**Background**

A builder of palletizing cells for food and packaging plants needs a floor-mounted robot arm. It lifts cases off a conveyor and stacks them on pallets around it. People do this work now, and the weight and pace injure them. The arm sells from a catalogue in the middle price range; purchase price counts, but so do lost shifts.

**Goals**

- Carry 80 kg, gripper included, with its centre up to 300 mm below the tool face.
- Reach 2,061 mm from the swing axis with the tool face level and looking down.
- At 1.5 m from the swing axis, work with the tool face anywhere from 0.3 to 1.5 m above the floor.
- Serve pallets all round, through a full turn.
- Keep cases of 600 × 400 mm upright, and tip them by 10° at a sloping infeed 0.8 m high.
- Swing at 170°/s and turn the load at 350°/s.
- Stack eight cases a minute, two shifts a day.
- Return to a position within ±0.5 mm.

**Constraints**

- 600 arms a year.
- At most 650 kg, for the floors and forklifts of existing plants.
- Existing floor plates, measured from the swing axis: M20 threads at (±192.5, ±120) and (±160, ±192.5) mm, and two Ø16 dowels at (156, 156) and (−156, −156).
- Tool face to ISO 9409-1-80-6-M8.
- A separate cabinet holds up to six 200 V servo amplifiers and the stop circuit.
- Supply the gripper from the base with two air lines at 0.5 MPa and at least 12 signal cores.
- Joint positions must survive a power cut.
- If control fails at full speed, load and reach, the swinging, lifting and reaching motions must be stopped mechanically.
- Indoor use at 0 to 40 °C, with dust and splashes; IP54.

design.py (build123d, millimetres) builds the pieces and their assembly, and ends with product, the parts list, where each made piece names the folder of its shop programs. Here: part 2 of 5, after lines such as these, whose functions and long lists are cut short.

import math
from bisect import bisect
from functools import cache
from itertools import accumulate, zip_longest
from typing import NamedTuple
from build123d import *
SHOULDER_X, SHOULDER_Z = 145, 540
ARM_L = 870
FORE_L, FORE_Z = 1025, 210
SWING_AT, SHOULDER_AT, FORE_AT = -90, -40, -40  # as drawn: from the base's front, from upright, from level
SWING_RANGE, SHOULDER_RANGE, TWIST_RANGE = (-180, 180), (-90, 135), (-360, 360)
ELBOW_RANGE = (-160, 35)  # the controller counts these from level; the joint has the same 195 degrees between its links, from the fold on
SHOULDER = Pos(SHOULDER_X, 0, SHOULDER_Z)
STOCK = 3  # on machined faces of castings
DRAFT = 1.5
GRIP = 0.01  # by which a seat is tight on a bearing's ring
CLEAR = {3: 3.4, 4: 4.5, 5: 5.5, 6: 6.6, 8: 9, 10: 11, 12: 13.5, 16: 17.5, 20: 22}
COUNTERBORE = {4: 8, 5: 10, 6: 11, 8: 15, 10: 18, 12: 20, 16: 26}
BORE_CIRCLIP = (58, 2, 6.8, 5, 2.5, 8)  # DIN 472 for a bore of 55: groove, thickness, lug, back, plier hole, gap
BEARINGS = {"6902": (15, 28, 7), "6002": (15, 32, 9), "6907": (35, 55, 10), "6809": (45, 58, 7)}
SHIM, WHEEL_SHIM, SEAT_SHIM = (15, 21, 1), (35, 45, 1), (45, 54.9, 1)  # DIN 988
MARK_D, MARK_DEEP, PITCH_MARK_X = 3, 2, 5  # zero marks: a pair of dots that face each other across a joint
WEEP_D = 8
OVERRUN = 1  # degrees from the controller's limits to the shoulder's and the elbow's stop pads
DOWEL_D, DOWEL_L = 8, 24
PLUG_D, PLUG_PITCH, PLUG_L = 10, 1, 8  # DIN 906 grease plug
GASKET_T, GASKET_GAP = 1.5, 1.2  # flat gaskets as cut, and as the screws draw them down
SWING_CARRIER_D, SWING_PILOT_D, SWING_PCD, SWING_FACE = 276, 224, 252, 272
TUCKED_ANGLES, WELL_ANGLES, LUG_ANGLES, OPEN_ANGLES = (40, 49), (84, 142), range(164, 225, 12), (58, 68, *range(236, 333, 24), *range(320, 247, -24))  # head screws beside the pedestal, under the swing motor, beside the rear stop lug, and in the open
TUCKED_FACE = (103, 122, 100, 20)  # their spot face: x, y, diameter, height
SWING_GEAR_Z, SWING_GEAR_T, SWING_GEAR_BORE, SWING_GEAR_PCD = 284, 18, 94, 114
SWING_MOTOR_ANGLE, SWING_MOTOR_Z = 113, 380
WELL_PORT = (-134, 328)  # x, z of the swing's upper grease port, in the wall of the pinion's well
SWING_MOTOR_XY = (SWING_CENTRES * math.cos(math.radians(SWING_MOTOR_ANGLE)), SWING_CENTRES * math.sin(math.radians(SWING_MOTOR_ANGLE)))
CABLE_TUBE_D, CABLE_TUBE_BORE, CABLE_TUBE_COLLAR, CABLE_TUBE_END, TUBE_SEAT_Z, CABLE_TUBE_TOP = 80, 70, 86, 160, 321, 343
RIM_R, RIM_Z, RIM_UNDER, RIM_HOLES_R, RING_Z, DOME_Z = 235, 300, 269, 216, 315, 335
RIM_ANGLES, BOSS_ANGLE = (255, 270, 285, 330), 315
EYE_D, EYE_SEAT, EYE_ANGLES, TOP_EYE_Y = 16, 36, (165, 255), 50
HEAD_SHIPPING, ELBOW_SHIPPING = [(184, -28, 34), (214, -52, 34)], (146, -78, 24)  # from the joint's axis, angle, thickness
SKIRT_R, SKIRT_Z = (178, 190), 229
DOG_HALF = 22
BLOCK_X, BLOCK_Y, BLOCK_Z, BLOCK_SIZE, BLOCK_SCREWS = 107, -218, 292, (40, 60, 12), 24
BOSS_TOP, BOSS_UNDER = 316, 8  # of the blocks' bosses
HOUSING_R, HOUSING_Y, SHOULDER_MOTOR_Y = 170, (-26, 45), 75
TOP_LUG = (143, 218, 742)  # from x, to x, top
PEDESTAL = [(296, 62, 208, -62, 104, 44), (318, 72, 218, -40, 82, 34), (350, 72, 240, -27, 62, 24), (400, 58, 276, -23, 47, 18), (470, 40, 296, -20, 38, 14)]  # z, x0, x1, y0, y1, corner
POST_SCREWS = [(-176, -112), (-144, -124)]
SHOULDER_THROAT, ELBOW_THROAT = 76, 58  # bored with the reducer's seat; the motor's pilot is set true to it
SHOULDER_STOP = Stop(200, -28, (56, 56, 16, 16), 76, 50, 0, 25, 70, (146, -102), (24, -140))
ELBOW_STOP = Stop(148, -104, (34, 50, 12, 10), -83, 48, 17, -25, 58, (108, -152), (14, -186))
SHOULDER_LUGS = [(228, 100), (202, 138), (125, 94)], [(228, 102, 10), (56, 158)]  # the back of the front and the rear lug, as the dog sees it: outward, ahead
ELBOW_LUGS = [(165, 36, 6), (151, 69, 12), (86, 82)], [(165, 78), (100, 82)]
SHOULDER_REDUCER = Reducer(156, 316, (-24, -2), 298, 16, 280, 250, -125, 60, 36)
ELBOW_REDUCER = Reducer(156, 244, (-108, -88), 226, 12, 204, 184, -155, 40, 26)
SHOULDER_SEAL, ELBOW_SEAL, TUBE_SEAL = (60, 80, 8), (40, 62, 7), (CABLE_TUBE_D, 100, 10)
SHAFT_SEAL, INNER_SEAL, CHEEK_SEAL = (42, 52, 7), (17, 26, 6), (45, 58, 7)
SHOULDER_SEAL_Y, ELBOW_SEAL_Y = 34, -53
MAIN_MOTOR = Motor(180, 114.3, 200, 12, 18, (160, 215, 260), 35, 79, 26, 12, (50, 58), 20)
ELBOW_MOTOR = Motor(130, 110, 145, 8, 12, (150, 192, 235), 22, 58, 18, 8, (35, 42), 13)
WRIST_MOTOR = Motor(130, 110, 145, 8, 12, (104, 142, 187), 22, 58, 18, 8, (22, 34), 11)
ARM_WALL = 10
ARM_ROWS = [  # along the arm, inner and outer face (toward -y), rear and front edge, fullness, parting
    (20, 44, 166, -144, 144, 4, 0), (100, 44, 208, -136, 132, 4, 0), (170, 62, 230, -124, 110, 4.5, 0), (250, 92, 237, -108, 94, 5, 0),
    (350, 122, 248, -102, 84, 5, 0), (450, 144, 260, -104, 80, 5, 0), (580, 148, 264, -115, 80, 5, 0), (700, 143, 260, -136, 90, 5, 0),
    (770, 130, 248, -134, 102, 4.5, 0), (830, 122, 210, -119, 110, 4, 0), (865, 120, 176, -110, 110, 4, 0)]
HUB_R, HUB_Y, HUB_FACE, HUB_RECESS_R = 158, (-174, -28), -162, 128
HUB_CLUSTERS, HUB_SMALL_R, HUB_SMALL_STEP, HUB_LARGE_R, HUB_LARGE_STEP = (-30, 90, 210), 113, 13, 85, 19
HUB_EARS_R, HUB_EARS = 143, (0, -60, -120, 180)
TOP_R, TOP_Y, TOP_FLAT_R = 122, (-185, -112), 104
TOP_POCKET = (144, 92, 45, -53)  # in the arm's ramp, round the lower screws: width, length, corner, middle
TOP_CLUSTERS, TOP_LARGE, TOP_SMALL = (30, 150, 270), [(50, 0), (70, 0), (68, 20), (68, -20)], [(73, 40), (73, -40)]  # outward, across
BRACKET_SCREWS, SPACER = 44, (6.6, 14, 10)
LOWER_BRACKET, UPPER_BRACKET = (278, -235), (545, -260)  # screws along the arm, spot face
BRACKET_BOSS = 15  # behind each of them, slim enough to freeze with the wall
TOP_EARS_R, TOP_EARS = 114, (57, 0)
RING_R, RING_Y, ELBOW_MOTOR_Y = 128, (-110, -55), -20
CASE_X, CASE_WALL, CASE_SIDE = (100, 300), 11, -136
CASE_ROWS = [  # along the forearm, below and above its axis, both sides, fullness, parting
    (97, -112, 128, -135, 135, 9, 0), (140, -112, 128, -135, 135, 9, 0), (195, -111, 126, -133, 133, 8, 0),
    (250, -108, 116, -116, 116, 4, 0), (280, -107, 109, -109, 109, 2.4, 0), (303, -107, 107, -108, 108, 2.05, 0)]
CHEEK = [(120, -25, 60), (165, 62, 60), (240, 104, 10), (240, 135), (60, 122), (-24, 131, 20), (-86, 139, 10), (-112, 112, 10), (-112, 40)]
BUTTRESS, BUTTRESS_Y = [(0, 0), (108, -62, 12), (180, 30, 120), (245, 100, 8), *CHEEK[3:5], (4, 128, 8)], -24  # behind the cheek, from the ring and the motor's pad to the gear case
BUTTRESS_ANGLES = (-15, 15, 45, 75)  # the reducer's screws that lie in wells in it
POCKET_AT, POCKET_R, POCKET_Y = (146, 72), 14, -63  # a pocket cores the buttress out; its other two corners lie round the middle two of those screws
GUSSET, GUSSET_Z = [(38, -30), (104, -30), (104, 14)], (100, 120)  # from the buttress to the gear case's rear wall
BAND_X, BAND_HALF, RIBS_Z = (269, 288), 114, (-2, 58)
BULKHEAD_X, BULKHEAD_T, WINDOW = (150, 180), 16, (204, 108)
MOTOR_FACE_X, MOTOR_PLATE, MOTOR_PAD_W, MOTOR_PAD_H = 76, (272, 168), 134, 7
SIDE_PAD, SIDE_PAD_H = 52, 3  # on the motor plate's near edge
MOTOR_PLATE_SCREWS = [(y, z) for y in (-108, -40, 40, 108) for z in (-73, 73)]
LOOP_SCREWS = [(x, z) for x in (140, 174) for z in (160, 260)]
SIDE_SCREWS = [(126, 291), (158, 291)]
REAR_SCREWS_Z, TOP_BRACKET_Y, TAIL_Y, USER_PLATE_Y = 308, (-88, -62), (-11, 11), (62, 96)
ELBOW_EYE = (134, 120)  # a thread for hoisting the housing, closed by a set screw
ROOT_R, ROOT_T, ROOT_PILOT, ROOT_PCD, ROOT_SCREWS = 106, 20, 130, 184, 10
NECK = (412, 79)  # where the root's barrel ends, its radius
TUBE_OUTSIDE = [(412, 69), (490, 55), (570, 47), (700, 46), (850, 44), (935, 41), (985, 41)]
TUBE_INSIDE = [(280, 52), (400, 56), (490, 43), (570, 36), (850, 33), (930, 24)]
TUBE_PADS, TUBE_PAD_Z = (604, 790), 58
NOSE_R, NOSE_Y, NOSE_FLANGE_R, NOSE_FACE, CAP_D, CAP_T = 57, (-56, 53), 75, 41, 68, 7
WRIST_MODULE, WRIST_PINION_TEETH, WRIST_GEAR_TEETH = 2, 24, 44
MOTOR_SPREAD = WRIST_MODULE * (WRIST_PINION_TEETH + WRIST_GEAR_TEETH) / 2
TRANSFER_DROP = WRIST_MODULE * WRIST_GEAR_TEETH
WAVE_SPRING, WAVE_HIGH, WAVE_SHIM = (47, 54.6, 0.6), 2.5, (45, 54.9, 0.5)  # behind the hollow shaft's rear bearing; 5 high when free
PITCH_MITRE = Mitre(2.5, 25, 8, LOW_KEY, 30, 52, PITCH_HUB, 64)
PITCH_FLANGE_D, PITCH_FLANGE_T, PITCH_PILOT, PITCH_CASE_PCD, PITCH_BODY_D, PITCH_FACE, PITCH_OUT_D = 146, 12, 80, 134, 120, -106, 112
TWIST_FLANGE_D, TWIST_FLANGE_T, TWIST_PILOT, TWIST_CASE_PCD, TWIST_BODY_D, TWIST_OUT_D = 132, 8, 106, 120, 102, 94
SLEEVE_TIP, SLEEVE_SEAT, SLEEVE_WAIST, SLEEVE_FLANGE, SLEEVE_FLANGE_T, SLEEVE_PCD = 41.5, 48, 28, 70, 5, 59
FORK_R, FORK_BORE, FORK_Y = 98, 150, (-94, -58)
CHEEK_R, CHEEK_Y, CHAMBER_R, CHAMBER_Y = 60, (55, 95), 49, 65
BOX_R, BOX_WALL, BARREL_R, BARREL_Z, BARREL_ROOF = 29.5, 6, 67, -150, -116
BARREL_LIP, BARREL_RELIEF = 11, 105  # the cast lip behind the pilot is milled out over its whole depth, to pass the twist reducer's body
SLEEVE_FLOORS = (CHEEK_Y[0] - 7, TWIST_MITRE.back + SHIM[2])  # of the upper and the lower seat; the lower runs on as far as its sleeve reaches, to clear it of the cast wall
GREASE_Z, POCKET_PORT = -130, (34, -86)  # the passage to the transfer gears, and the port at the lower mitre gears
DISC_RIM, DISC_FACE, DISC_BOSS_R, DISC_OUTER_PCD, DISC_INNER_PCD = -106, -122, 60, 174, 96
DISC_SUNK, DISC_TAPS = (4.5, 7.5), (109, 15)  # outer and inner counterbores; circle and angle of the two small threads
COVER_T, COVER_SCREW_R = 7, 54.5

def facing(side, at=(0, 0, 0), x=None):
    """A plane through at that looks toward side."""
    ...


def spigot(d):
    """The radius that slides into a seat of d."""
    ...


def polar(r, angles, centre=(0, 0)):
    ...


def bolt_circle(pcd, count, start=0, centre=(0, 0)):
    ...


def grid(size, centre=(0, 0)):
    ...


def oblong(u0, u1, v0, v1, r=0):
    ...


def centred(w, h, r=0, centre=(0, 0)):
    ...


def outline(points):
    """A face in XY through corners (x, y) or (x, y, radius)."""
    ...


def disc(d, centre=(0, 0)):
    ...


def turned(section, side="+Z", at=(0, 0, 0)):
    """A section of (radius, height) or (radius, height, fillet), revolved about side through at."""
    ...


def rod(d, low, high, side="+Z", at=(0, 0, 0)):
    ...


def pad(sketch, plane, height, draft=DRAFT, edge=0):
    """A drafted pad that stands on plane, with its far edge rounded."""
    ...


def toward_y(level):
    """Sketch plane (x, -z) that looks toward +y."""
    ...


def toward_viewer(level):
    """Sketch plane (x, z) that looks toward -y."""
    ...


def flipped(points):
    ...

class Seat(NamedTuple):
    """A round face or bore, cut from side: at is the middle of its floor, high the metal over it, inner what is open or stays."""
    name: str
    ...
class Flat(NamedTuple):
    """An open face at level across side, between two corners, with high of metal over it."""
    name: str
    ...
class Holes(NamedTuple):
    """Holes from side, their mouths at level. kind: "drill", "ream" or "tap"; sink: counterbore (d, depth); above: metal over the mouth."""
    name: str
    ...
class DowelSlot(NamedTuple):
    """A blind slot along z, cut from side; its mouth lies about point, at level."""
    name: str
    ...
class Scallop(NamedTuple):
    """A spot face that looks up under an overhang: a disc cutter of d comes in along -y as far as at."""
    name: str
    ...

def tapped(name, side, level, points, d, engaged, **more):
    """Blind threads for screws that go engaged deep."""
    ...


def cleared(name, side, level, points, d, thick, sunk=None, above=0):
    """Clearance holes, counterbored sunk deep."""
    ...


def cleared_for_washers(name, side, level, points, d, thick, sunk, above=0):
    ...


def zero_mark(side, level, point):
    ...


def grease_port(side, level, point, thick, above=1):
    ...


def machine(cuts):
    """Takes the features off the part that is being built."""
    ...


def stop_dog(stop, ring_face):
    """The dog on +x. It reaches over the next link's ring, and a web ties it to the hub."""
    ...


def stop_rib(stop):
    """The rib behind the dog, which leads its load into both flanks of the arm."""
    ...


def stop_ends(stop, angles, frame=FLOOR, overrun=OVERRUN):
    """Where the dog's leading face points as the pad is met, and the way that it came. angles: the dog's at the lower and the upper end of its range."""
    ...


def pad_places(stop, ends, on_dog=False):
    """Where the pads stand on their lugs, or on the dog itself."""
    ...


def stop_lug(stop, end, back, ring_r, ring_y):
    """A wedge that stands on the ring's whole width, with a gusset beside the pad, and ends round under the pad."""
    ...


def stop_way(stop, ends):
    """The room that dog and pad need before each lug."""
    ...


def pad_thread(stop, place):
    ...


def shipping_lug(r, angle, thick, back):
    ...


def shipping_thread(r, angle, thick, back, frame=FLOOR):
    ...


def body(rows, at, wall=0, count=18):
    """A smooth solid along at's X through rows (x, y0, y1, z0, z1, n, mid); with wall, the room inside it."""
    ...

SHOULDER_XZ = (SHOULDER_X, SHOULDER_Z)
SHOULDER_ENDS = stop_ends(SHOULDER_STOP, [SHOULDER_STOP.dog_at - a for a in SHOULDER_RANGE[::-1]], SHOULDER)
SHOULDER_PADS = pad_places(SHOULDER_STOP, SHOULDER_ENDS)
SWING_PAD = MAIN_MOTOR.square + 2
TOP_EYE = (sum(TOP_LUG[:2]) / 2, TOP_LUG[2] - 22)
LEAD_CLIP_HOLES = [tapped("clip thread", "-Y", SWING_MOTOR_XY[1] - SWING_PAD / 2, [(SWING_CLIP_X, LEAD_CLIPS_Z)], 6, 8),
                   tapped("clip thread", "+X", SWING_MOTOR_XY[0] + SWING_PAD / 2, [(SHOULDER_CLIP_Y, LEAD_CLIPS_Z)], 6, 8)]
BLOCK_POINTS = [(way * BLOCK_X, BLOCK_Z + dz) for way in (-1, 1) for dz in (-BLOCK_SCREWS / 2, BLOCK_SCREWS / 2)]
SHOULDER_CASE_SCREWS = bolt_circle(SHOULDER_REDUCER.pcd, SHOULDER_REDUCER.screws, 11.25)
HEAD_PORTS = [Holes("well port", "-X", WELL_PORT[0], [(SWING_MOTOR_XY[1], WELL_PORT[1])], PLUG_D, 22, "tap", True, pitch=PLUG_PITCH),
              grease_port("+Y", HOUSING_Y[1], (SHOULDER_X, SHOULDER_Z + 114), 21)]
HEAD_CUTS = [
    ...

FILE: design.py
    Seat("tube seat", "-Z", (0, 0, DOME_Z + 6.5), CABLE_TUBE_D, DOME_Z + 6.5 - TUBE_SEAT_Z, CABLE_TUBE_BORE, "bore"),
    Flat("swing motor face", "+Z", SWING_MOTOR_Z, grid((MAIN_MOTOR.square + 4,) * 2, SWING_MOTOR_XY)[::2], STOCK + 1),
    *[Seat("eye seat", "+Z", (*p, RIM_Z - 1), EYE_SEAT, 1.5) for p in polar(RIM_HOLES_R, EYE_ANGLES[::-1])],
    Seat("swing motor pilot", "+Z", (*SWING_MOTOR_XY, SWING_MOTOR_Z - 8), MAIN_MOTOR.pilot, 8, 104, "bore"),
    Holes("swing motor threads", "+Z", SWING_MOTOR_Z, bolt_circle(MAIN_MOTOR.pcd, 4, 45, SWING_MOTOR_XY), MAIN_MOTOR.screw, 21, "tap", True),
    cleared("carrier holes", "+Z", RING_Z, polar(SWING_PCD / 2, OPEN_ANGLES), 10, RING_Z - SWING_FACE, 1, 18),
    cleared("carrier holes under the motor", "+Z", RING_Z, polar(SWING_PCD / 2, WELL_ANGLES), 10, RING_Z - SWING_FACE, 1, SWING_MOTOR_Z + STOCK - RING_Z),
    Holes("carrier holes at pedestal and lug", "-Z", SWING_FACE, polar(SWING_PCD / 2, [*TUCKED_ANGLES, *LUG_ANGLES]), CLEAR[10], RING_Z - SWING_FACE, through=True),
    cleared("screw seats at the lug", "+Z", RING_Z, polar(SWING_PCD / 2, LUG_ANGLES), 10, 1, 1, 18),
    Scallop("screw seats", (*TUCKED_FACE[:2], RING_Z - 1), *TUCKED_FACE[2:]),
    Holes("dog threads", "-Z", RIM_UNDER, polar(RIM_HOLES_R, RIM_ANGLES), 16, RIM_Z - RIM_UNDER, "tap", True),
    Holes("dog threads", "-Z", RIM_UNDER - BOSS_UNDER, polar(RIM_HOLES_R, [BOSS_ANGLE]), 16, BOSS_TOP - RIM_UNDER + BOSS_UNDER, "tap", True),
    Holes("eye threads", "-Z", RIM_UNDER, polar(RIM_HOLES_R, EYE_ANGLES[:1]), EYE_D, RIM_Z - RIM_UNDER, "tap", True),
    Seat("eye seat", "+Y", (TOP_EYE[0], TOP_EYE_Y, TOP_EYE[1]), EYE_SEAT + 8, STOCK),
    tapped("eye threads", "+Y", TOP_EYE_Y, [TOP_EYE], EYE_D, 20),
    *[shipping_thread(*lug, HOUSING_Y[1] - 4, SHOULDER) for lug in HEAD_SHIPPING],
    tapped("post threads", "+Z", RIM_Z, POST_SCREWS, 8, 10),
    Seat("reducer face", "-Y", (SHOULDER_X, HOUSING_Y[0], SHOULDER_Z), 2 * HOUSING_R + 2, STOCK, SHOULDER_REDUCER.flange_d - 12),
    Seat("reducer seat", "-Y", (SHOULDER_X, SHOULDER_REDUCER.flange_y[1], SHOULDER_Z), SHOULDER_REDUCER.flange_d, SHOULDER_REDUCER.flange_y[1] - HOUSING_Y[0], 250, "bore"),
    Seat("throat", "-Y", (SHOULDER_X, SHOULDER_SEAL_Y + 1, SHOULDER_Z), SHOULDER_THROAT, 10, 66, "bore"),
    *[Flat("block face", "-Y", BLOCK_Y, grid((BLOCK_SIZE[0] + 8, BLOCK_SIZE[1] + 26), (way * BLOCK_X, BLOCK_Z))[::2], 9) for way in (-1, 1)],
    tapped("block threads", "-Y", BLOCK_Y, BLOCK_POINTS, 8, 13),
    tapped("switch threads", "-Y", 8, [(TOP_LUG[0] + 20, TOP_LUG[2] - 18), (TOP_LUG[1] - 16, TOP_LUG[2] - 32)], 10, 12),
    tapped("small switch threads", "-Y", 8, [(TOP_LUG[0] + 46, TOP_LUG[2] - down) for down in (14, 28)], 4, 6),
    Flat("shoulder motor face", "+Y", SHOULDER_MOTOR_Y, grid((MAIN_MOTOR.square + 12,) * 2, SHOULDER_XZ)[::2], STOCK + 1),
    Seat("shoulder motor pilot", "+Y", (SHOULDER_X, SHOULDER_MOTOR_Y - 8, SHOULDER_Z), MAIN_MOTOR.pilot, 8, 104, "bore"),
    Seat("seal seat", "+Y", (SHOULDER_X, SHOULDER_SEAL_Y, SHOULDER_Z), SHOULDER_SEAL[1], 10, 66, "bore"),
    tapped("shoulder motor threads", "+Y", SHOULDER_MOTOR_Y, bolt_circle(MAIN_MOTOR.pcd, 4, 45, SHOULDER_XZ), MAIN_MOTOR.screw, 17),
    cleared("reducer holes", "+Y", HOUSING_Y[1], [(SHOULDER_X + x, SHOULDER_Z + z) for x, z in SHOULDER_CASE_SCREWS], 10, HOUSING_Y[1] - SHOULDER_REDUCER.flange_y[1], 11, 12),
    *HEAD_PORTS,
    Holes("weep hole", "+X", SHOULDER_X + MAIN_MOTOR.square / 2 + 5, [(HOUSING_Y[1] + 16, SHOULDER_Z - 48)], WEEP_D, 90, through=True, above=1),  # grease that passes the seal leaves here, not into the motor
    *[pad_thread(SHOULDER_STOP, place) for place in SHOULDER_PADS],
    *LEAD_CLIP_HOLES,
    zero_mark("+Y", SKIRT_R[1] - 0.5, (0, SKIRT_Z + 10)),
    zero_mark("+X", SHOULDER_X + HOUSING_R, (HOUSING_Y[0] + 7, SHOULDER_Z)),
]


@cache
def head_outside():
    front, back = HOUSING_Y
    with BuildPart() as head:
        add(turned([(0, RIM_UNDER), (SKIRT_R[0] - 1, RIM_UNDER, 4), (SKIRT_R[0] + 1, SKIRT_Z, 2), (SKIRT_R[1] - 1, SKIRT_Z, 2), (SKIRT_R[1] + 1, RIM_UNDER, 4), (RIM_R, RIM_UNDER),
                    (RIM_R - 0.5, RIM_Z, 4), (148, RIM_Z, 5), (143, RING_Z, 4), (114, RING_Z, 4), (98, DOME_Z, 18), (52, DOME_Z, 3), (50, DOME_Z + 6, 2), (0, DOME_Z + 6)]))
        add(pad(oblong(SKIRT_R[1] - 6, RIM_R - 3, -DOG_HALF - 1, DOG_HALF + 1, 5), facing("-Z", (0, 0, RIM_UNDER + 2)), RIM_UNDER + 2 - SKIRT_Z, 1, 3))  # the dog that meets the stop lever
        for way, out in ((-1, BLOCK_X + 22), (1, 184)):  # bosses for the rim blocks
            corners = [(way * (BLOCK_X - 22), BLOCK_Y - STOCK - 1, 3), (way * (BLOCK_X + 22), BLOCK_Y - STOCK - 1, 3), (way * out, -176, 6), (way * out, -134, 6), (way * 140, -134, 20), (way * (BLOCK_X - 22), -172, 6)]
            corners = corners if way > 0 else [*corners[:2], (-out, -172, 6), corners[-1]]
            add([pad(corners, Plane.XY.offset(RIM_UNDER), BOSS_TOP - RIM_UNDER, 1, 2), pad(flipped(corners), facing("-Z", (0, 0, RIM_UNDER)), BOSS_UNDER, 2, 2)])
        add(turned([(0, RIM_Z - 5), (84, RIM_Z - 5), (84, RIM_Z + 1), (72, RIM_Z + 4, 8), (70, SWING_MOTOR_Z - 24, 6), (80, SWING_MOTOR_Z - 19), (0, SWING_MOTOR_Z - 19)], at=(*SWING_MOTOR_XY, 0)))
        add(pad(disc(PLUG_D + 14), facing("-X", (WELL_PORT[0] + 12, SWING_MOTOR_XY[1], WELL_PORT[1])), 12, 5, 1))
        add(pad(centred(SWING_PAD, SWING_PAD, 18, SWING_MOTOR_XY), Plane.XY.offset(SWING_MOTOR_Z - 21), 21 + STOCK, 0))
        add(loft([Plane.XY.offset(z) * outline(oblong(*size)) for z, *size in PEDESTAL], mode=Mode.PRIVATE) - stop_way(SHOULDER_STOP, SHOULDER_ENDS[:1]))
        add(turned([(0, front - STOCK), (HOUSING_R, front - STOCK), (HOUSING_R - 2, back, 8), (0, back)], "+Y", (SHOULDER_X, 0, SHOULDER_Z)))
        add(pad(centred(MAIN_MOTOR.square + 10, MAIN_MOTOR.square + 10, 24), facing("+Y", (SHOULDER_X, back - 2, SHOULDER_Z)), SHOULDER_MOTOR_Y + STOCK - back + 2, 2))
        add(pad(oblong(TOP_LUG[0], TOP_LUG[1], SHOULDER_Z + 135, TOP_LUG[2], 7), toward_viewer(back - 5), back - 13, 0, 3))
        add(pad(disc(EYE_SEAT + 3), facing("+Y", (TOP_EYE[0], back - 10, TOP_EYE[1])), TOP_EYE_Y + STOCK - back + 10, 2))
        add([SHOULDER * shipping_lug(*lug, back - 4) for lug in HEAD_SHIPPING])
        add([stop_lug(SHOULDER_STOP, end, lug, HOUSING_R, HOUSING_Y) for end, lug in zip(SHOULDER_ENDS, SHOULDER_LUGS)])
    return head.part


@cache
def head_room():
    seat, tube = SHOULDER_REDUCER.flange_y[1] - STOCK, CABLE_TUBE_D / 2 - STOCK
    with BuildPart() as room:
        add(turned([(0, SKIRT_Z - 30), (110.5, SKIRT_Z - 30), (110, 307, 4), (92, TUBE_SEAT_Z - STOCK, 6), (tube, TUBE_SEAT_Z - STOCK), (tube, DOME_Z + 40), (0, DOME_Z + 40)]))  # gear chamber
        add(turned([(0, SWING_GEAR_Z - 4), (54, SWING_GEAR_Z - 4, 3), (54, SWING_MOTOR_Z + 40), (0, SWING_MOTOR_Z + 40)], at=(*SWING_MOTOR_XY, 0)))
        add(turned([(0, -70), (SHOULDER_REDUCER.flange_d / 2 - STOCK, -70), (SHOULDER_REDUCER.flange_d / 2 - STOCK, seat), (130, seat), (127, 25, 10), (36, 25), (36, SHOULDER_SEAL_Y + 10),
                    (54, SHOULDER_SEAL_Y + 10, 3), (54, SHOULDER_MOTOR_Y + 40), (0, SHOULDER_MOTOR_Y + 40)], "+Y", (SHOULDER_X, 0, SHOULDER_Z)))
        add(pad([(112, 322, 10), (130, 302, 10), (194, 302, 12), (220, 372, 14), (96, 372, 14)], toward_viewer(120), 102, 0, 8))  # pocket in the pedestal
    return room.part


def make_turning_head():
    with BuildPart() as head:
        add(head_outside())
        add(head_room(), mode=Mode.SUBTRACT)
        machine(HEAD_CUTS)
    return head.part


# ================================================================ lower arm
ALONG_ARM = Plane(origin=(0, 0, 0), x_dir=(0, 0, 1), z_dir=(1, 0, 0))
ELBOW_CENTRE = (0, 0, ARM_L)
HUB_SMALL = polar(HUB_SMALL_R, [a + (k - 2.5) * HUB_SMALL_STEP for a in HUB_CLUSTERS for k in range(6)])
HUB_LARGE = polar(HUB_LARGE_R, [a + (k - 0.5) * HUB_LARGE_STEP for a in HUB_CLUSTERS for k in range(2)])


def clusters(pattern, z=0):
    return [polar(math.hypot(*p), [a + math.degrees(math.atan2(p[1], p[0]))], (0, z))[0] for a in TOP_CLUSTERS for p in pattern]


HUB_T, TOP_T = SHOULDER_REDUCER.face_y - HUB_FACE, ELBOW_REDUCER.face_y - TOP_Y[0]
SHOULDER_GREASE, ELBOW_GREASE = (0, -58), (0, 72)  # from each axis; a passage in the reducer's carrier lies behind each
ARM_PORTS = [grease_port("-Y", HUB_FACE, SHOULDER_GREASE, HUB_T), grease_port("-Y", TOP_Y[0], (ELBOW_GREASE[0], ARM_L + ELBOW_GREASE[1]), TOP_T)]
SHOULDER_DOG, ELBOW_DOG = Rot(0, -SHOULDER_STOP.dog_at, 0), Pos(ELBOW_CENTRE) * Rot(0, -ELBOW_STOP.dog_at, 0)
ELBOW_PADS = pad_places(ELBOW_STOP, stop_ends(ELBOW_STOP, (0, 0), ELBOW_DOG, 0), on_dog=True)
ARM_CUTS = [
    Seat("shoulder seat", "+Y", (0, SHOULDER_REDUCER.face_y, 0), SHOULDER_REDUCER.carrier_d, 4, 120, "bore"),
    Seat("elbow seat", "+Y", (0, ELBOW_REDUCER.face_y, ARM_L), ELBOW_REDUCER.carrier_d, 4, 60, "bore"),
    cleared("shoulder holes", "-Y", HUB_FACE, HUB_SMALL, 10, HUB_T, 11),
    cleared("large shoulder holes", "-Y", HUB_FACE, HUB_LARGE, 16, HUB_T, 17),
    cleared("elbow holes", "-Y", TOP_Y[0], clusters(TOP_LARGE, ARM_L), 10, TOP_T, 11),
    cleared("small elbow holes", "-Y", TOP_Y[0], clusters(TOP_SMALL, ARM_L), 8, TOP_T, 9),
    Holes("shoulder jacking threads", "-Y", HUB_FACE, polar(99, HUB_CLUSTERS[::2]), 6, HUB_T, "tap", True),
    Holes("elbow jacking threads", "-Y", TOP_Y[0], polar(87, [a - 8 for a in TOP_CLUSTERS[:2]], (0, ARM_L)), 8, TOP_T, "tap", True),
    tapped("hub cover threads", "-Y", HUB_Y[0] - 2, polar(HUB_EARS_R, HUB_EARS), 6, 9),
    tapped("elbow cover threads", "-Y", TOP_Y[0] + 6, polar(TOP_EARS_R, TOP_EARS, (0, ARM_L)), 6, 9, above=12),
    *[tapped("bracket threads", "-Y", y, [(-BRACKET_SCREWS, z), (BRACKET_SCREWS, z)], 6, 10, sink=(COUNTERBORE[10], 0), above=8) for z, y in (LOWER_BRACKET, UPPER_BRACKET)],
    *[pad_thread(ELBOW_STOP, place) for place in ELBOW_PADS],
    *ARM_PORTS,
    zero_mark("+X", HUB_R, (HUB_Y[1] - 7, 0)),
    zero_mark("-X", -TOP_R, (TOP_Y[1] - 7, ARM_L)),
]


def hub_scoops(wall=0):
    """The recesses that let a key reach the hub screws; with wall, also the metal round them."""
    floors = (-SHOULDER_REDUCER.face_y - 4, -ELBOW_REDUCER.face_y - 4) if wall else (-HUB_FACE, -TOP_Y[0])
    wide, long, corner, middle = TOP_POCKET
    pocket = pad(centred(wide + 2 * wall, long + 2 * wall, corner + wall, (0, ARM_L + middle)), toward_viewer(-floors[1]), 280 - floors[1], -12)
    return [turned([(0, floors[0]), (HUB_RECESS_R + wall, floors[0], 4), (HUB_RECESS_R + wall + 26, 280), (0, 280)], "-Y"), pocket.fillet(4, pocket.faces().sort_by(Axis.Y)[-1].edges())]


@cache
def arm_outside():
    with BuildPart() as arm:
        add(body(ARM_ROWS, ALONG_ARM))
        add(turned([(0, -HUB_Y[1]), (HUB_R, -HUB_Y[1], 2), (HUB_R, 122, 120), (HUB_R - 11, -HUB_Y[0], 7), (0, -HUB_Y[0])], "-Y"))
        add(turned([(0, -TOP_Y[1]), (TOP_R, -TOP_Y[1], 2), (TOP_R, -TOP_Y[0] + 1, 16), (TOP_FLAT_R + 1, -TOP_Y[0] + 1), (TOP_FLAT_R, -TOP_Y[0]), (0, -TOP_Y[0])], "-Y", ELBOW_CENTRE))
        add(hub_scoops(), mode=Mode.SUBTRACT)
        for point in polar(HUB_EARS_R, HUB_EARS):
            add(pad(disc(22, point), toward_viewer(HUB_Y[0] + 34), 36, 2, 2))
        for point in polar(TOP_EARS_R, TOP_EARS, (0, ARM_L)):
            add(pad(disc(22, point), toward_viewer(TOP_Y[0] + 40), 34, 2, 2))
        add([SHOULDER_DOG * stop_dog(SHOULDER_STOP, HOUSING_Y[0]), ELBOW_DOG * stop_dog(ELBOW_STOP, RING_Y[0])])
    return arm.part

@cache
def arm_room():
    with BuildPart() as room:
        add(body(ARM_ROWS[1:-1], ALONG_ARM, ARM_WALL))
        add([*hub_scoops(ARM_WALL), rod(2 * TOP_R, -ELBOW_REDUCER.face_y - 4, 280, "-Y", ELBOW_CENTRE)], mode=Mode.SUBTRACT)
        add([stop_rib(SHOULDER_STOP), Pos(ELBOW_CENTRE) * stop_rib(ELBOW_STOP)], mode=Mode.SUBTRACT)
        for z, y in (LOWER_BRACKET, UPPER_BRACKET):  # bosses behind the bracket screws
            for way in (-1, 1):
                add(pad(disc(BRACKET_BOSS), facing("+Y", (way * BRACKET_SCREWS, y - 5, z)), 28, 3, 4), mode=Mode.SUBTRACT)
        for reducer, relief, at in ((SHOULDER_REDUCER, 68, (0, 0, 0)), (ELBOW_REDUCER, 38, ELBOW_CENTRE)):
            floor, r = reducer.face_y + 4, reducer.body_d / 2 + 3
            add(turned([(0, floor - 9), (relief - 5, floor - 9, 3), (relief, floor + 0.01), (r, floor + 0.01, 3), (r + 2, 10), (0, 10)], "+Y", at))
    return room.part


def make_lower_arm():
    with BuildPart() as arm:
        add(arm_outside())
        add(arm_room(), mode=Mode.SUBTRACT)
        machine(ARM_CUTS)
    return arm.part


# ================================================================ elbow housing and motor plate
ALONG_CASE = Plane(origin=(0, 0, FORE_Z), x_dir=(1, 0, 0), z_dir=(0, -1, 0))
ELBOW_CASE_SCREWS = bolt_circle(ELBOW_REDUCER.pcd, ELBOW_REDUCER.screws, 15)
ROOT_POINTS, ROOT_DOWEL = bolt_circle(ROOT_PCD, ROOT_SCREWS, 0), polar(ROOT_PCD / 2, [90])
PLATE_DOWELS = [(0, -73), (0, 73)]
REAR_POINTS = [(y, REAR_SCREWS_Z) for y in (*TOP_BRACKET_Y, *TAIL_Y, *USER_PLATE_Y)]
FOLDED_AT = ELBOW_STOP.dog_at - SHOULDER_AT - FORE_AT  # the dog's place as the arm is folded, seen from the forearm
ELBOW_ENDS = stop_ends(ELBOW_STOP, (FOLDED_AT - ELBOW_RANGE[1] + ELBOW_RANGE[0], FOLDED_AT))
PAD_ANGLES = {"shoulder": (SHOULDER_RANGE[1] - SHOULDER_AT + OVERRUN, SHOULDER_RANGE[0] - SHOULDER_AT - OVERRUN),
              "elbow": (ELBOW_RANGE[1] - ELBOW_RANGE[0] + OVERRUN, -OVERRUN)}  # where each joint meets its pads


def lifted(points):
    """Points about the forearm's axis, in the elbow's frame."""
    return [(u, v + FORE_Z) for u, v in points]


SHAFT_BEARING, SMALL_BEARING, CROSS_BEARING, CHEEK_SIZE = (BEARINGS[name] for name in ("6907", "6902", "6002", "6809"))
SHAFT_FLOOR = BULKHEAD_X[0] + SHAFT_BEARING[2] + WAVE_HIGH + WAVE_SHIM[2]
ELBOW_CASE_SUNK = 13
ELBOW_WELLS = polar(ELBOW_REDUCER.pcd / 2, BUTTRESS_ANGLES)
ELBOW_OPEN = [p for p in ELBOW_CASE_SCREWS if all(math.dist(p, well) > 1 for well in ELBOW_WELLS)]
HOUSING_PORTS = [*(grease_port("+Y", 134, (134, FORE_Z + z), 14, 3) for z in (-50, 50)), grease_port("+Y", RING_Y[1], (0, -84), 10)]
HOUSING_CUTS = [
    Seat("reducer face", "-Y", (0, RING_Y[0], 0), 2 * RING_R + 2, STOCK, ELBOW_REDUCER.flange_d - 12),
    Seat("reducer seat", "-Y", (0, ELBOW_REDUCER.flange_y[1], 0), ELBOW_REDUCER.flange_d, ELBOW_REDUCER.flange_y[1] - RING_Y[0], 184, "bore"),
    Seat("throat", "-Y", (0, ELBOW_SEAL_Y + 1, 0), ELBOW_THROAT, 13, 48, "bore"),
    Flat("bracket face", "-Y", CASE_SIDE, ((108, 142), (196, 308)), STOCK + 1),
    tapped("bracket threads", "-Y", CASE_SIDE, LOOP_SCREWS + SIDE_SCREWS, 8, 11),
    tapped("eye thread", "-Y", CASE_SIDE, [ELBOW_EYE], 10, 12),
    tapped("band threads", "-Y", -BAND_HALF, [(sum(BAND_X) / 2, FORE_Z + z) for z in (-24, 24)], 6, 8),
    Flat("elbow motor face", "+Y", ELBOW_MOTOR_Y, grid((ELBOW_MOTOR.square + 12,) * 2)[::2], STOCK + 1),
    Seat("elbow motor pilot", "+Y", (0, ELBOW_MOTOR_Y - 8, 0), ELBOW_MOTOR.pilot, 8, 100, "bore"),
    Seat("seal seat", "+Y", (0, ELBOW_SEAL_Y, 0), ELBOW_SEAL[1], 9, 48, "bore"),
    tapped("elbow motor threads", "+Y", ELBOW_MOTOR_Y, bolt_circle(ELBOW_MOTOR.pcd, 4, 45), ELBOW_MOTOR.screw, 13),
    *[cleared_for_washers(name, "+Y", RING_Y[1], points, 10, RING_Y[1] - ELBOW_REDUCER.flange_y[1], ELBOW_CASE_SUNK, above)
      for name, points, above in (("reducer holes", ELBOW_OPEN, 0), ("reducer holes in the buttress", ELBOW_WELLS, BUTTRESS_Y - RING_Y[1]))],
    Holes("weep hole", "-Z", -ELBOW_MOTOR.square / 2 - 5, [(0, ELBOW_MOTOR_Y - 18)], WEEP_D, 21, through=True, above=1),
    shipping_thread(*ELBOW_SHIPPING, RING_Y[1] - 3),
    zero_mark("-X", -RING_R, (RING_Y[0] + 7, 0)),
    *HOUSING_PORTS,
    Flat("motor plate face", "-X", CASE_X[0], ((-138, FORE_Z - MOTOR_PLATE[1] / 2 - 1), (138, FORE_Z + 131)), STOCK + 1),
    Seat("bearing boss", "-X", (BULKHEAD_X[0], 0, FORE_Z), 76, STOCK, 30),
    Seat("bearing seat", "-X", (SHAFT_FLOOR, 0, FORE_Z), SHAFT_BEARING[1] + GRIP, SHAFT_FLOOR - BULKHEAD_X[0], 30, "bore"),  # the ring slides here as the forearm warms
    Seat("shaft seal seat", "-X", (BULKHEAD_X[1] - 4, 0, FORE_Z), SHAFT_SEAL[1], BULKHEAD_X[1] - 4 - SHAFT_FLOOR, 30, "bore"),
    tapped("motor plate threads", "-X", CASE_X[0], lifted(MOTOR_PLATE_SCREWS), 8, 15),
    Holes("motor plate dowels", "-X", CASE_X[0], lifted(PLATE_DOWELS), DOWEL_D, DOWEL_L / 2, "ream"),
    tapped("rear bracket threads", "-X", CASE_X[0], REAR_POINTS, 6, 7),
    Seat("forearm face", "+X", (CASE_X[1], 0, FORE_Z), 2 * ROOT_R + 16, STOCK, ROOT_PILOT - 12),
    Seat("forearm pilot", "+X", (CASE_X[1] - 12, 0, FORE_Z), ROOT_PILOT, 12, ROOT_PILOT - 12, "bore"),
    tapped("forearm threads", "+X", CASE_X[1], lifted(ROOT_POINTS), 10, 18),
    Holes("forearm dowel", "+X", CASE_X[1], lifted(ROOT_DOWEL), DOWEL_D, DOWEL_L / 2, "ream"),
]


@cache
def housing_outside():
    near, far = RING_Y
    with BuildPart() as housing:
        add(body(CASE_ROWS, ALONG_CASE, count=12))
        add(turned([(0, near - STOCK), (RING_R, near - STOCK), (RING_R - 1, far, 4), (0, far)], "+Y"))
        add(pad(flipped(CHEEK), toward_y(near + 8), far - near - 12, 0, 4) - stop_way(ELBOW_STOP, ELBOW_ENDS))
        add(pad(flipped(BUTTRESS), toward_y(far - 12), BUTTRESS_Y - far + 12, 0, 4))
        pocket = Face(outline([ELBOW_WELLS[1], POCKET_AT, ELBOW_WELLS[2]]).outer_wire().offset_2d(POCKET_R))
        add(pad(pocket, toward_viewer(BUTTRESS_Y + 1), BUTTRESS_Y + 1 - POCKET_Y, 2, 4), mode=Mode.SUBTRACT)
        add(pad(GUSSET, Plane.XY.offset(GUSSET_Z[0]), GUSSET_Z[1] - GUSSET_Z[0], 0))
        add(pad(centred(ELBOW_MOTOR.square + 10, ELBOW_MOTOR.square + 10, 22), toward_y(far - 2), ELBOW_MOTOR_Y + STOCK - far + 2, 2))
        add(pad(oblong(112, 192, 146, 304, 8), toward_viewer(CASE_SIDE + 18), 18 + STOCK, 2))  # pad for the harness brackets
        for way in (-1, 1):  # a band behind the forearm's flange, and ribs that run up to it
            half = pad(centred(BAND_X[1] - BAND_X[0] + 4, 2 * BAND_HALF, 4, (sum(BAND_X) / 2, -way * FORE_Z)), (toward_y if way > 0 else toward_viewer)(0), BAND_HALF, 1.2, 3)
            add(half & turned([(0, BAND_X[0] - 5), (BAND_HALF + 24, BAND_X[0] - 5), (BAND_HALF + 24, BAND_X[1] + 5), (0, BAND_X[1] + 5)], "+X", (0, 0, FORE_Z)))
        for z in RIBS_Z:
            web = [(186, FORE_Z + z - 8), (BAND_X[0] + 6, FORE_Z + z - 8), (BAND_X[0] + 6, FORE_Z + z + 8), (186, FORE_Z + z + 8)]
            add(pad(web, toward_viewer(-70), -CASE_SIDE - 70, 1.5) & pad([(180, 0), (180, CASE_SIDE), (212, CASE_SIDE, 20), (BAND_X[0] + 8, 2 - BAND_HALF), (BAND_X[0] + 8, 0)], Plane.XY, 2 * FORE_Z, 0))
        add(pad(disc(36, ELBOW_EYE), toward_viewer(near + 20), near + 20 - CASE_SIDE, 2, 3))
        add(shipping_lug(*ELBOW_SHIPPING, far - 3))
        add([stop_lug(ELBOW_STOP, end, lug, RING_R, RING_Y) for end, lug in zip(ELBOW_ENDS, ELBOW_LUGS)])
    return housing.part


@cache
def housing_room():
    axis = (0, 0, FORE_Z)
    with BuildPart() as room:
        add(body(CASE_ROWS, ALONG_CASE, CASE_WALL, 12))
        for low, high in ((CASE_X[0] - 10, CASE_X[0] + 23), (BULKHEAD_X[1] - BULKHEAD_T, BULKHEAD_X[1]), (CASE_X[1] - 27, CASE_X[1] + 10)):  # rear wall, bulkhead, front wall
            add(rod(500, low, high, "+X", axis), mode=Mode.SUBTRACT)
        add(turned([(0, BULKHEAD_X[0] - STOCK), (36, BULKHEAD_X[0] - STOCK), (41, BULKHEAD_X[1] - 10), (0, BULKHEAD_X[1] - 10)], "+X", axis), mode=Mode.SUBTRACT)
        add(pad(oblong(100, 190, 140, 305), toward_viewer(CASE_SIDE + 21), 30, 0), mode=Mode.SUBTRACT)  # metal behind the bracket threads
        add(pad(centred(*WINDOW, 45), facing("+X", (CASE_X[0] - 45, 0, FORE_Z)), 72, 0))
        add(turned([(0, BULKHEAD_X[0] - 10), (24.5, BULKHEAD_X[0] - 10), (23.5, BULKHEAD_X[1] + 5), (0, BULKHEAD_X[1] + 5)], "+X", axis))
        add(rod(ROOT_PILOT - 2 * STOCK, CASE_X[1] - 32, CASE_X[1] + 45, "+X", axis))
    return room.part


@cache
def housing_ring_room():
    seat, r = ELBOW_REDUCER.flange_y[1] - STOCK, ELBOW_REDUCER.flange_d / 2 - STOCK
    return turned([(0, RING_Y[0] - 40), (r, RING_Y[0] - 40), (r, seat), (97, seat), (95, RING_Y[1] - 10, 6), (27, RING_Y[1] - 10), (27, ELBOW_SEAL_Y + 9),
                   (52, ELBOW_SEAL_Y + 9, 3), (52, ELBOW_MOTOR_Y + 35), (0, ELBOW_MOTOR_Y + 35)], "+Y")


def make_elbow_housing():
    with BuildPart() as housing:
        add(housing_outside())
        add([housing_room(), housing_ring_room()], mode=Mode.SUBTRACT)
        machine(HOUSING_CUTS)
    return housing.part


MOTOR_PLATE_T, MOTOR_PLATE_R = CASE_X[0] - MOTOR_FACE_X, 14
WRIST_MOTORS = [(way * MOTOR_SPREAD, 0) for way in (-1, 1)]  # pitch, twist
MOTOR_PLATE_FACE = grid((MOTOR_PLATE[0] + 2 * SIDE_PAD_H + 2, MOTOR_PLATE[1] + 4))[::2]
MOTOR_PLATE_CUTS = [  # about the forearm's axis, the motors' face at x = 0
    Flat("joint face", "+X", MOTOR_PLATE_T, MOTOR_PLATE_FACE, STOCK + 1),
    Seat("gear recess", "+X", (MOTOR_PLATE_T - 8, 0, 0), WRIST_MODULE * (WRIST_GEAR_TEETH + 2) + 4, 8),
    Holes("dowel hole", "+X", MOTOR_PLATE_T, PLATE_DOWELS[:1], DOWEL_D, DOWEL_L / 2 + 1, "ream"),
    DowelSlot("dowel slot", "+X", MOTOR_PLATE_T, PLATE_DOWELS[1], DOWEL_L / 2 + 1),
    Flat("motor face", "-X", 0, MOTOR_PLATE_FACE, STOCK + 1),
    *[Seat("motor pilot", "-X", (8, y, z), WRIST_MOTOR.pilot, 8, 100, "bore") for y, z in WRIST_MOTORS],
    tapped("motor threads", "-X", 0, [p for centre in WRIST_MOTORS for p in bolt_circle(WRIST_MOTOR.pcd, 4, 45, centre)], WRIST_MOTOR.screw, 13),
    tapped("side threads", "-Y", -MOTOR_PLATE[0] / 2 - SIDE_PAD_H, [(MOTOR_PLATE_T / 2 + 2, z) for z in (-16, 16)], 5, 5, above=1),
    cleared("fixing holes", "-X", 0, MOTOR_PLATE_SCREWS, 8, MOTOR_PLATE_T, 9),
]


@cache
def motor_plate_casting():
    with BuildPart() as plate:
        parting = facing("-X", (MOTOR_PLATE_T + STOCK, 0, 0))
        add(pad(centred(*MOTOR_PLATE, MOTOR_PLATE_R), parting, MOTOR_PLATE_T + STOCK - MOTOR_PAD_H))
        add(pad(centred(MOTOR_PLATE[0], MOTOR_PAD_W, 6), parting, MOTOR_PLATE_T + 2 * STOCK))
        add(pad(oblong(-MOTOR_PLATE[0] / 2 - SIDE_PAD_H, 10 - MOTOR_PLATE[0] / 2, -SIDE_PAD / 2, SIDE_PAD / 2, 2), parting, MOTOR_PLATE_T - 2))
        for y, z in WRIST_MOTORS:
            add(turned([(0, -STOCK), (WRIST_MOTOR.pilot / 2 - 2, -STOCK), (WRIST_MOTOR.pilot / 2 - 4, MOTOR_PLATE_T + STOCK), (0, MOTOR_PLATE_T + STOCK)], "+X", (0, y, z)), mode=Mode.SUBTRACT)
    return plate.part


def make_motor_plate():
    with BuildPart() as plate:
        add(motor_plate_casting())
        machine(MOTOR_PLATE_CUTS)
    return plate.part


# ================================================================ forearm, about its own axis
PITCH_CASE_SCREWS = bolt_circle(PITCH_CASE_PCD, 12, 15)
FRONT_BEARING_X = FORE_L - PITCH_MITRE.back - SHAFT_BEARING[2]
FRONT_FLOOR, FRONT_GROOVE = FRONT_BEARING_X - SEAT_SHIM[2], FRONT_BEARING_X + SHAFT_BEARING[2] + SEAT_SHIM[2]
FRONT_SEAL_X, FRONT_MOUTH = FRONT_FLOOR - 13, FRONT_GROOVE + 7
CHEEK_FLOOR = NOSE_Y[1] - CHEEK_SEAL[2] - 1 - CHEEK_SIZE[2]
NOSE_PORT = Holes("grease port", "+Z", NOSE_R, [(FORE_L, 0)], PLUG_D, 26, "tap", True, pitch=PLUG_PITCH)
FOREARM_CUTS = [
    Seat("spigot end", "-X", (CASE_X[1] - 10, 0, 0), ROOT_PILOT + 12, STOCK, 96),
    Seat("root face", "-X", (CASE_X[1], 0, 0), 2 * ROOT_R + 6, 10, 2 * spigot(ROOT_PILOT), "spigot"),
    Holes("root holes", "-X", CASE_X[1], ROOT_POINTS, CLEAR[10], ROOT_T + 3, through=True),
    DowelSlot("dowel slot", "-X", CASE_X[1], ROOT_DOWEL[0], DOWEL_L / 2 + 1),
    Seat("screw face", "+X", (CASE_X[1] + ROOT_T, 0, 0), 2 * ROOT_R + 6, 6, 2 * NECK[1] + 5),
    Seat("nose face", "+X", (FORE_L + NOSE_FACE, 0, 0), CAP_D + 11, NOSE_R - NOSE_FACE + 6, 56),
    Seat("cap seat", "+X", (FORE_L + NOSE_FACE - CAP_T, 0, 0), CAP_D, CAP_T, 56, "bore"),
    Seat("bearing entry", "+X", (FRONT_GROOVE + 1, 0, 0), SHAFT_BEARING[1] + 0.2, FRONT_MOUTH - FRONT_GROOVE - 1, 40, "bore"),
    Seat("bearing seat", "+X", (FRONT_FLOOR, 0, 0), SHAFT_BEARING[1] - GRIP, FRONT_GROOVE + 1 - FRONT_FLOOR, 40, "plain bore"),
    Seat("shaft seal seat", "+X", (FRONT_SEAL_X, 0, 0), SHAFT_SEAL[1], FRONT_FLOOR - FRONT_SEAL_X, 40, "plain bore"),
    Seat("circlip groove", "+X", (FRONT_GROOVE, 0, 0), BORE_CIRCLIP[0], BORE_CIRCLIP[1], 40),
    Seat("reducer face", "-Y", (FORE_L, NOSE_Y[0], 0), 2 * NOSE_FLANGE_R + 6, STOCK + 2, 66),
    Seat("reducer pilot", "-Y", (FORE_L, NOSE_Y[0] + 6, 0), PITCH_PILOT, 6, 66, "bore"),
    tapped("reducer threads", "-Y", NOSE_Y[0], [(FORE_L + x, z) for x, z in PITCH_CASE_SCREWS], 6, 13),
    Seat("cheek face", "+Y", (FORE_L, NOSE_Y[1], 0), 2 * NOSE_R + 6, STOCK + 2, 46),
    Seat("cheek bearing seat", "+Y", (FORE_L, CHEEK_FLOOR, 0), CHEEK_SIZE[1] - GRIP, NOSE_Y[1] - CHEEK_FLOOR, 46, "bore"),
    tapped("valve threads", "+Z", TUBE_PAD_Z, [(x, y) for x in TUBE_PADS for y in (-14, 14)], 6, 8),
    NOSE_PORT,
    zero_mark("+Z", NOSE_R, (FORE_L + PITCH_MARK_X, NOSE_Y[1] - 6)),
]


@cache
def forearm_outside():
    root, (neck_x, neck_r) = CASE_X[1], NECK
    with BuildPart() as forearm:
        with BuildSketch():
            with BuildLine():
                Polyline(TUBE_OUTSIDE[-1], (TUBE_OUTSIDE[-1][0] + 20, TUBE_OUTSIDE[-1][1]), (TUBE_OUTSIDE[-1][0] + 20, 0), (neck_x - 5, 0), (neck_x - 5, TUBE_OUTSIDE[0][1]), TUBE_OUTSIDE[0])
                Spline(*TUBE_OUTSIDE)
            make_face()
        revolve(axis=Axis.X)
        add(turned([(0, root - 10 - STOCK), (ROOT_PILOT / 2 + 2, root - 10 - STOCK), (ROOT_PILOT / 2 + STOCK, root - STOCK), (ROOT_R, root - STOCK), (ROOT_R, root + ROOT_T + 2, 3),
                    (neck_r + 2, root + ROOT_T + 2, 2), (neck_r, neck_x - 2, 3), (60, neck_x), (0, neck_x)], "+X"))
        rib = Solid.make_loft([(Plane.YZ.offset(x) * outline([(30, -9), (r, -7, 6), (r, 7, 6), (30, 9)])).outer_wire() for x, r in ((neck_x - 10, neck_r - 2), (570, 44))], ruled=True)
        add([rib.rotate(Axis.X, angle) for angle in (0, 90, 180, 270)])
        for x in TUBE_PADS:
            ramped = Solid.make_loft([(Plane.XY.offset(z) * outline(centred(*size, (x, 0)))).outer_wire() for z, size in ((20, (112, 70, 28)), (TUBE_PAD_Z, (28, 48, 10)))], ruled=True)
            add(ramped.fillet(4, ramped.faces().sort_by(Axis.Z)[-1].edges()))
        add(turned([(0, NOSE_Y[0] - STOCK), (NOSE_FLANGE_R, NOSE_Y[0] - STOCK), (NOSE_FLANGE_R, NOSE_Y[0] + 16, 3), (NOSE_R, NOSE_Y[0] + 17, 4), (NOSE_R, NOSE_Y[1] + STOCK), (0, NOSE_Y[1] + STOCK)], "+Y", (FORE_L, 0, 0)))
    return forearm.part


@cache
def forearm_room():
    with BuildPart() as room:
        add(turned([(0, TUBE_INSIDE[0][0] - 40), (TUBE_INSIDE[0][1], TUBE_INSIDE[0][0] - 40), *[(r, x) for x, r in TUBE_INSIDE], (TUBE_INSIDE[-1][1], FRONT_MOUTH - 5), (33.5, FRONT_MOUTH + 4.5),
                    (33.5, FORE_L + 20), (33, FORE_L + 25), (33, FORE_L + 100), (0, FORE_L + 100)], "+X"))
        add(turned([(0, NOSE_Y[0] - 40), (37, NOSE_Y[0] - 40), (36, NOSE_Y[0] + 20), (34.5, -20), (33, 20), (26, CHEEK_FLOOR - 3), (26, NOSE_Y[1] + 40), (0, NOSE_Y[1] + 40)], "+Y", (FORE_L, 0, 0)))
    return room.part


def make_forearm():
    with BuildPart() as forearm:
        add(forearm_outside())
        add(forearm_room(), mode=Mode.SUBTRACT)
        machine(FOREARM_CUTS)
    return forearm.part


# ================================================================ wrist, about its centre
CROSS_SHAFTS = [(0, 0), (0, -TRANSFER_DROP)]
DISC_OUTER, DISC_INNER = bolt_circle(DISC_OUTER_PCD, 12, 11), bolt_circle(DISC_INNER_PCD, 16, 4)
SLEEVE_POINTS, LOWER_SLEEVE_POINTS = (bolt_circle(SLEEVE_PCD, 4, 45, centre) for centre in CROSS_SHAFTS)
COVER_POINTS = [*polar(COVER_SCREW_R, (0, 60, 120, 180)), *polar(COVER_SCREW_R, (180, 240, 300, 360), CROSS_SHAFTS[1])]
TWIST_CASE_SCREWS = bolt_circle(TWIST_CASE_PCD, 12, 15)


def cheek_outline(r):
    return oblong(-r, r, -TRANSFER_DROP - r, r, r)


BARREL_PORT = Holes("grease port", "+X", POCKET_PORT[0], [(0, POCKET_PORT[1])], PLUG_D, 13, "tap", True, pitch=PLUG_PITCH)
WRIST_CUTS = [
    Seat("disc face", "-Y", (0, FORK_Y[0], 0), 2 * FORK_R + 6, STOCK + 1, FORK_BORE - 10),
    Seat("disc pilot", "-Y", (0, FORK_Y[0] + 6, 0), FORK_BORE + 4, 6, FORK_BORE - 10, "bore"),
    tapped("disc threads", "-Y", FORK_Y[0], DISC_OUTER, 6, 11),
    tapped("lug thread", "-Y", FORK_Y[1] - 20, polar(FORK_R + 9, [136]), 5, 7, above=2),
    Flat("cover face", "+Y", CHEEK_Y[1], ((-CHEEK_R - 3, -TRANSFER_DROP - CHEEK_R - 3), (CHEEK_R + 3, CHEEK_R + 3)), STOCK + 1),
    *[Seat("sleeve face", "+Y", (x, CHAMBER_Y, z), SLEEVE_FLANGE + 4, STOCK, 30) for x, z in CROSS_SHAFTS],
    *[Seat("sleeve seat", "+Y", (x, y, z), SLEEVE_SEAT, CHAMBER_Y - y, 30, "bore") for (x, z), y in zip(CROSS_SHAFTS, SLEEVE_FLOORS)],
    Holes("upper sleeve threads", "+Y", CHAMBER_Y, SLEEVE_POINTS, 5, CHAMBER_Y - CHEEK_Y[0], "tap", True),
    tapped("lower sleeve threads", "+Y", CHAMBER_Y, LOWER_SLEEVE_POINTS, 5, 7),
    tapped("cover threads", "+Y", CHEEK_Y[1], COVER_POINTS, 5, 9),
    Holes("grease passage", "+Y", CHAMBER_Y + STOCK, [(0, GREASE_Z)], 6, CHAMBER_Y + STOCK - TWIST_PILOT / 2 + 1, through=True),  # from the twist reducer to the transfer gears
    BARREL_PORT,
    zero_mark("+Z", CHEEK_R, (PITCH_MARK_X, CHEEK_Y[0] + 9)),
    zero_mark("+X", BARREL_R, (0, BARREL_Z + 6)),
    Seat("reducer face", "-Z", (0, 0, BARREL_Z), 2 * BARREL_R + 8, STOCK, TWIST_PILOT - 12),
    Seat("reducer relief", "-Z", (0, 0, BARREL_Z + BARREL_LIP), BARREL_RELIEF, BARREL_LIP, TWIST_PILOT - 12),
    Seat("reducer pilot", "-Z", (0, 0, BARREL_Z + 6), TWIST_PILOT, 6, TWIST_PILOT - 12, "bore"),
    tapped("reducer threads", "-Z", BARREL_Z, TWIST_CASE_SCREWS, 5, 8),
]


def leaning(low, high):
    """All between two faces across y that lean inward by the draft, both ways from the parting at x = 0."""
    reach = FORK_R + 30
    fall = reach * math.tan(math.radians(DRAFT))
    return pad([(0, low), (reach, low + fall), (reach, high - fall), (0, high), (-reach, high - fall), (-reach, low + fall)], Plane.XY.offset(-200), 400, 0)


@cache
def wrist_outside():
    lug_x, lug_z = polar(FORK_R + 7, [136])[0]
    boss_x, boss_z = LOWER_SLEEVE_POINTS[0]
    with BuildPart() as wrist:
        add(turned([(0, FORK_Y[0] - STOCK), (FORK_R, FORK_Y[0] - STOCK), (FORK_R, FORK_Y[1], 8), (0, FORK_Y[1])], "+Y") & leaning(FORK_Y[0] - 10, FORK_Y[1] - 0.1))
        lug = [(lug_x - 11, lug_z - 11, 10), (lug_x + 36, lug_z - 24), (lug_x + 36, lug_z + 12), (lug_x - 11, lug_z + 10.5, 10)]
        add(pad(lug, toward_viewer(FORK_Y[1]), 24, 0) & leaning(FORK_Y[1] - 22, FORK_Y[1] - 2))
        add(pad(cheek_outline(CHEEK_R), toward_viewer(CHEEK_Y[1] + STOCK), CHEEK_Y[1] + STOCK - CHEEK_Y[0], 0, 5) & leaning(CHEEK_Y[0] + 0.1, CHEEK_Y[1] + 10))
        add(turned([(0, BARREL_Z - STOCK), (BARREL_R, BARREL_Z - STOCK), (BARREL_R, -107, 12), (48, -96, 10), (0, -94)]))
        add(turned([(0, -BOX_R - 4), (BOX_R, -BOX_R - 3, 14), (BOX_R, CHEEK_Y[0] + 3), (0, CHEEK_Y[0] + 3)], "+Y", (0, 0, -TRANSFER_DROP)))
        add(pad(centred(PLUG_D + 10, PLUG_D + 20, PLUG_D / 2 + 4.5, (0, POCKET_PORT[1] - 5)), facing("+X", (BOX_R - 12, 0, 0)), POCKET_PORT[0] - BOX_R + 12, 5, 1))
        boss = [(-boss_x - 7, boss_z - 7, 6), (boss_x + 7, boss_z - 7, 6), (boss_x + 7, boss_z + 6.5, 6), (0, boss_z + 7.5), (-boss_x - 7, boss_z + 6.5, 6)]
        add(pad(boss, toward_viewer(CHEEK_Y[0] + 3), 14, 0) & leaning(CHEEK_Y[0] - 8, CHEEK_Y[1]))  # behind the lower sleeve's upper threads
        web = [(FORK_Y[0] + 4, -78, 0), (-42, -80, 8), (-24, -104, 0), (-40, -138, 0), (-62, -138, 8), (FORK_Y[0] + 4, -104, 12)]
        add([pad(web, facing("+X"), 36), pad(flipped(web), facing("-X"), 36)])
    return wrist.part


def fork_room():
    return rod(FORK_BORE, FORK_Y[0] - 35, FORK_Y[1] + 5, "+Y") & leaning(FORK_Y[0] - 50, FORK_Y[1] + 3)


def cheek_bore():
    return rod(SLEEVE_SEAT - 5, CHEEK_Y[0] - 7, CHAMBER_Y + 10, "+Y") & leaning(CHEEK_Y[0] - 5, CHEEK_Y[1])


@cache
def wrist_room():
    box, neck = BOX_R - BOX_WALL, SLEEVE_SEAT / 2 - 2.5
    with BuildPart() as room:
        add(turned([(0, BARREL_Z - 40), (TWIST_PILOT / 2 - 1.5, BARREL_Z - 40), (TWIST_PILOT / 2 - 1.5, BARREL_Z + 7), (TWIST_PILOT / 2, BARREL_Z + BARREL_LIP), (TWIST_PILOT / 2, BARREL_ROOF - 0.5, 2),
                    (box - 0.3, BARREL_ROOF), (box - 0.6, -TRANSFER_DROP), (0, -TRANSFER_DROP)]))
        add(turned([(0, -26), (box, -26, 8), (box, CHEEK_Y[0] - 6), (neck, CHEEK_Y[0] - 3), (neck, CHAMBER_Y + 10), (0, CHAMBER_Y + 10)], "+Y", (0, 0, -TRANSFER_DROP)))
        add(pad(oblong(-14, 14, 0, CHEEK_Y[0] - 7, 6), Plane.XY.offset(BARREL_ROOF - 3), 19, 0))
        add(cheek_bore())
        add(pad(cheek_outline(CHAMBER_R), toward_viewer(CHEEK_Y[1] + 35), CHEEK_Y[1] + 35 - CHAMBER_Y - STOCK, 0, 4))
    return room.part


def make_wrist_body():
    with BuildPart() as wrist:
        add(wrist_outside())
        add([wrist_room(), fork_room()], mode=Mode.SUBTRACT)
        machine(WRIST_CUTS)
    return wrist.part


DISC_FLOOR = PITCH_FACE + 4
DISC_PORT = grease_port("-Y", DISC_FACE, (0, 0), PITCH_FACE - DISC_FACE)
DISC_CUTS = [
    Seat("spigot end", "+Y", (0, FORK_Y[0] + 5, 0), FORK_BORE + 16, STOCK, PITCH_BODY_D),
    Seat("rim face", "+Y", (0, FORK_Y[0], 0), 2 * FORK_R + 12, 5, 2 * spigot(FORK_BORE + 4), "spigot"),
    Seat("reducer seat", "+Y", (0, PITCH_FACE, 0), PITCH_OUT_D, DISC_FLOOR - PITCH_FACE, 0, "bore"),
    cleared_for_washers("outer holes", "-Y", DISC_RIM, DISC_OUTER, 6, FORK_Y[0] - DISC_RIM, DISC_SUNK[0], 3),
    cleared_for_washers("inner holes", "-Y", DISC_FACE, DISC_INNER, 6, PITCH_FACE - DISC_FACE, DISC_SUNK[1]),
    tapped("small threads", "-Y", DISC_FACE, bolt_circle(DISC_TAPS[0], 2, DISC_TAPS[1]), 4, 6),
    Holes("jacking threads", "-Y", DISC_RIM, polar(DISC_OUTER_PCD / 2, (56, 86, 236)), 8, FORK_Y[0] - DISC_RIM, "tap", True, above=3),
    DISC_PORT,
]


@cache
def disc_casting():
    back, rim = FORK_Y[0] + 5 + STOCK, FORK_Y[0] + STOCK
    return turned([(0, DISC_FACE), (DISC_BOSS_R, DISC_FACE, 2), (DISC_BOSS_R + 2, DISC_FACE + 5, 2), (78, DISC_RIM - 1, 10), (FORK_R - 0.1, DISC_RIM, 3.5), (FORK_R, DISC_FLOOR), (FORK_R - 0.3, rim),
                   (FORK_BORE / 2 + 5, rim), (FORK_BORE / 2 + 4, back), (PITCH_BODY_D / 2 + 5, back), (PITCH_BODY_D / 2 + 3, DISC_FLOOR, 2), (0, DISC_FLOOR)], "+Y")


def make_side_disc():
    with BuildPart() as side:
        add(disc_casting())
        machine(DISC_CUTS)
    return side.part

COVER_Y = CHEEK_Y[1] + GASKET_GAP
COVER_PORT = grease_port("+Y", COVER_Y + COVER_T + 4, (0, 20), COVER_T + 4)
COVER_CUTS = [
    Flat("joint face", "-Y", COVER_Y, ((-CHEEK_R - 3, -TRANSFER_DROP - CHEEK_R - 3), (CHEEK_R + 3, CHEEK_R + 3)), STOCK + 1),
    cleared("fixing holes", "+Y", COVER_Y + COVER_T, COVER_POINTS, 5, COVER_T, 1),
    COVER_PORT,
]


@cache
def cover_casting():
    with BuildPart() as cover:
        add(pad(flipped(cheek_outline(CHEEK_R + 1)), toward_y(COVER_Y - STOCK), COVER_T + STOCK, 2))
        add(pad(flipped(cheek_outline(CHAMBER_R - 3)), toward_y(COVER_Y + COVER_T - 1), 5, 30))
    return cover.part


def make_side_cover():
    with BuildPart() as cover:
        add(cover_casting())
        machine(COVER_CUTS)
    return cover.part
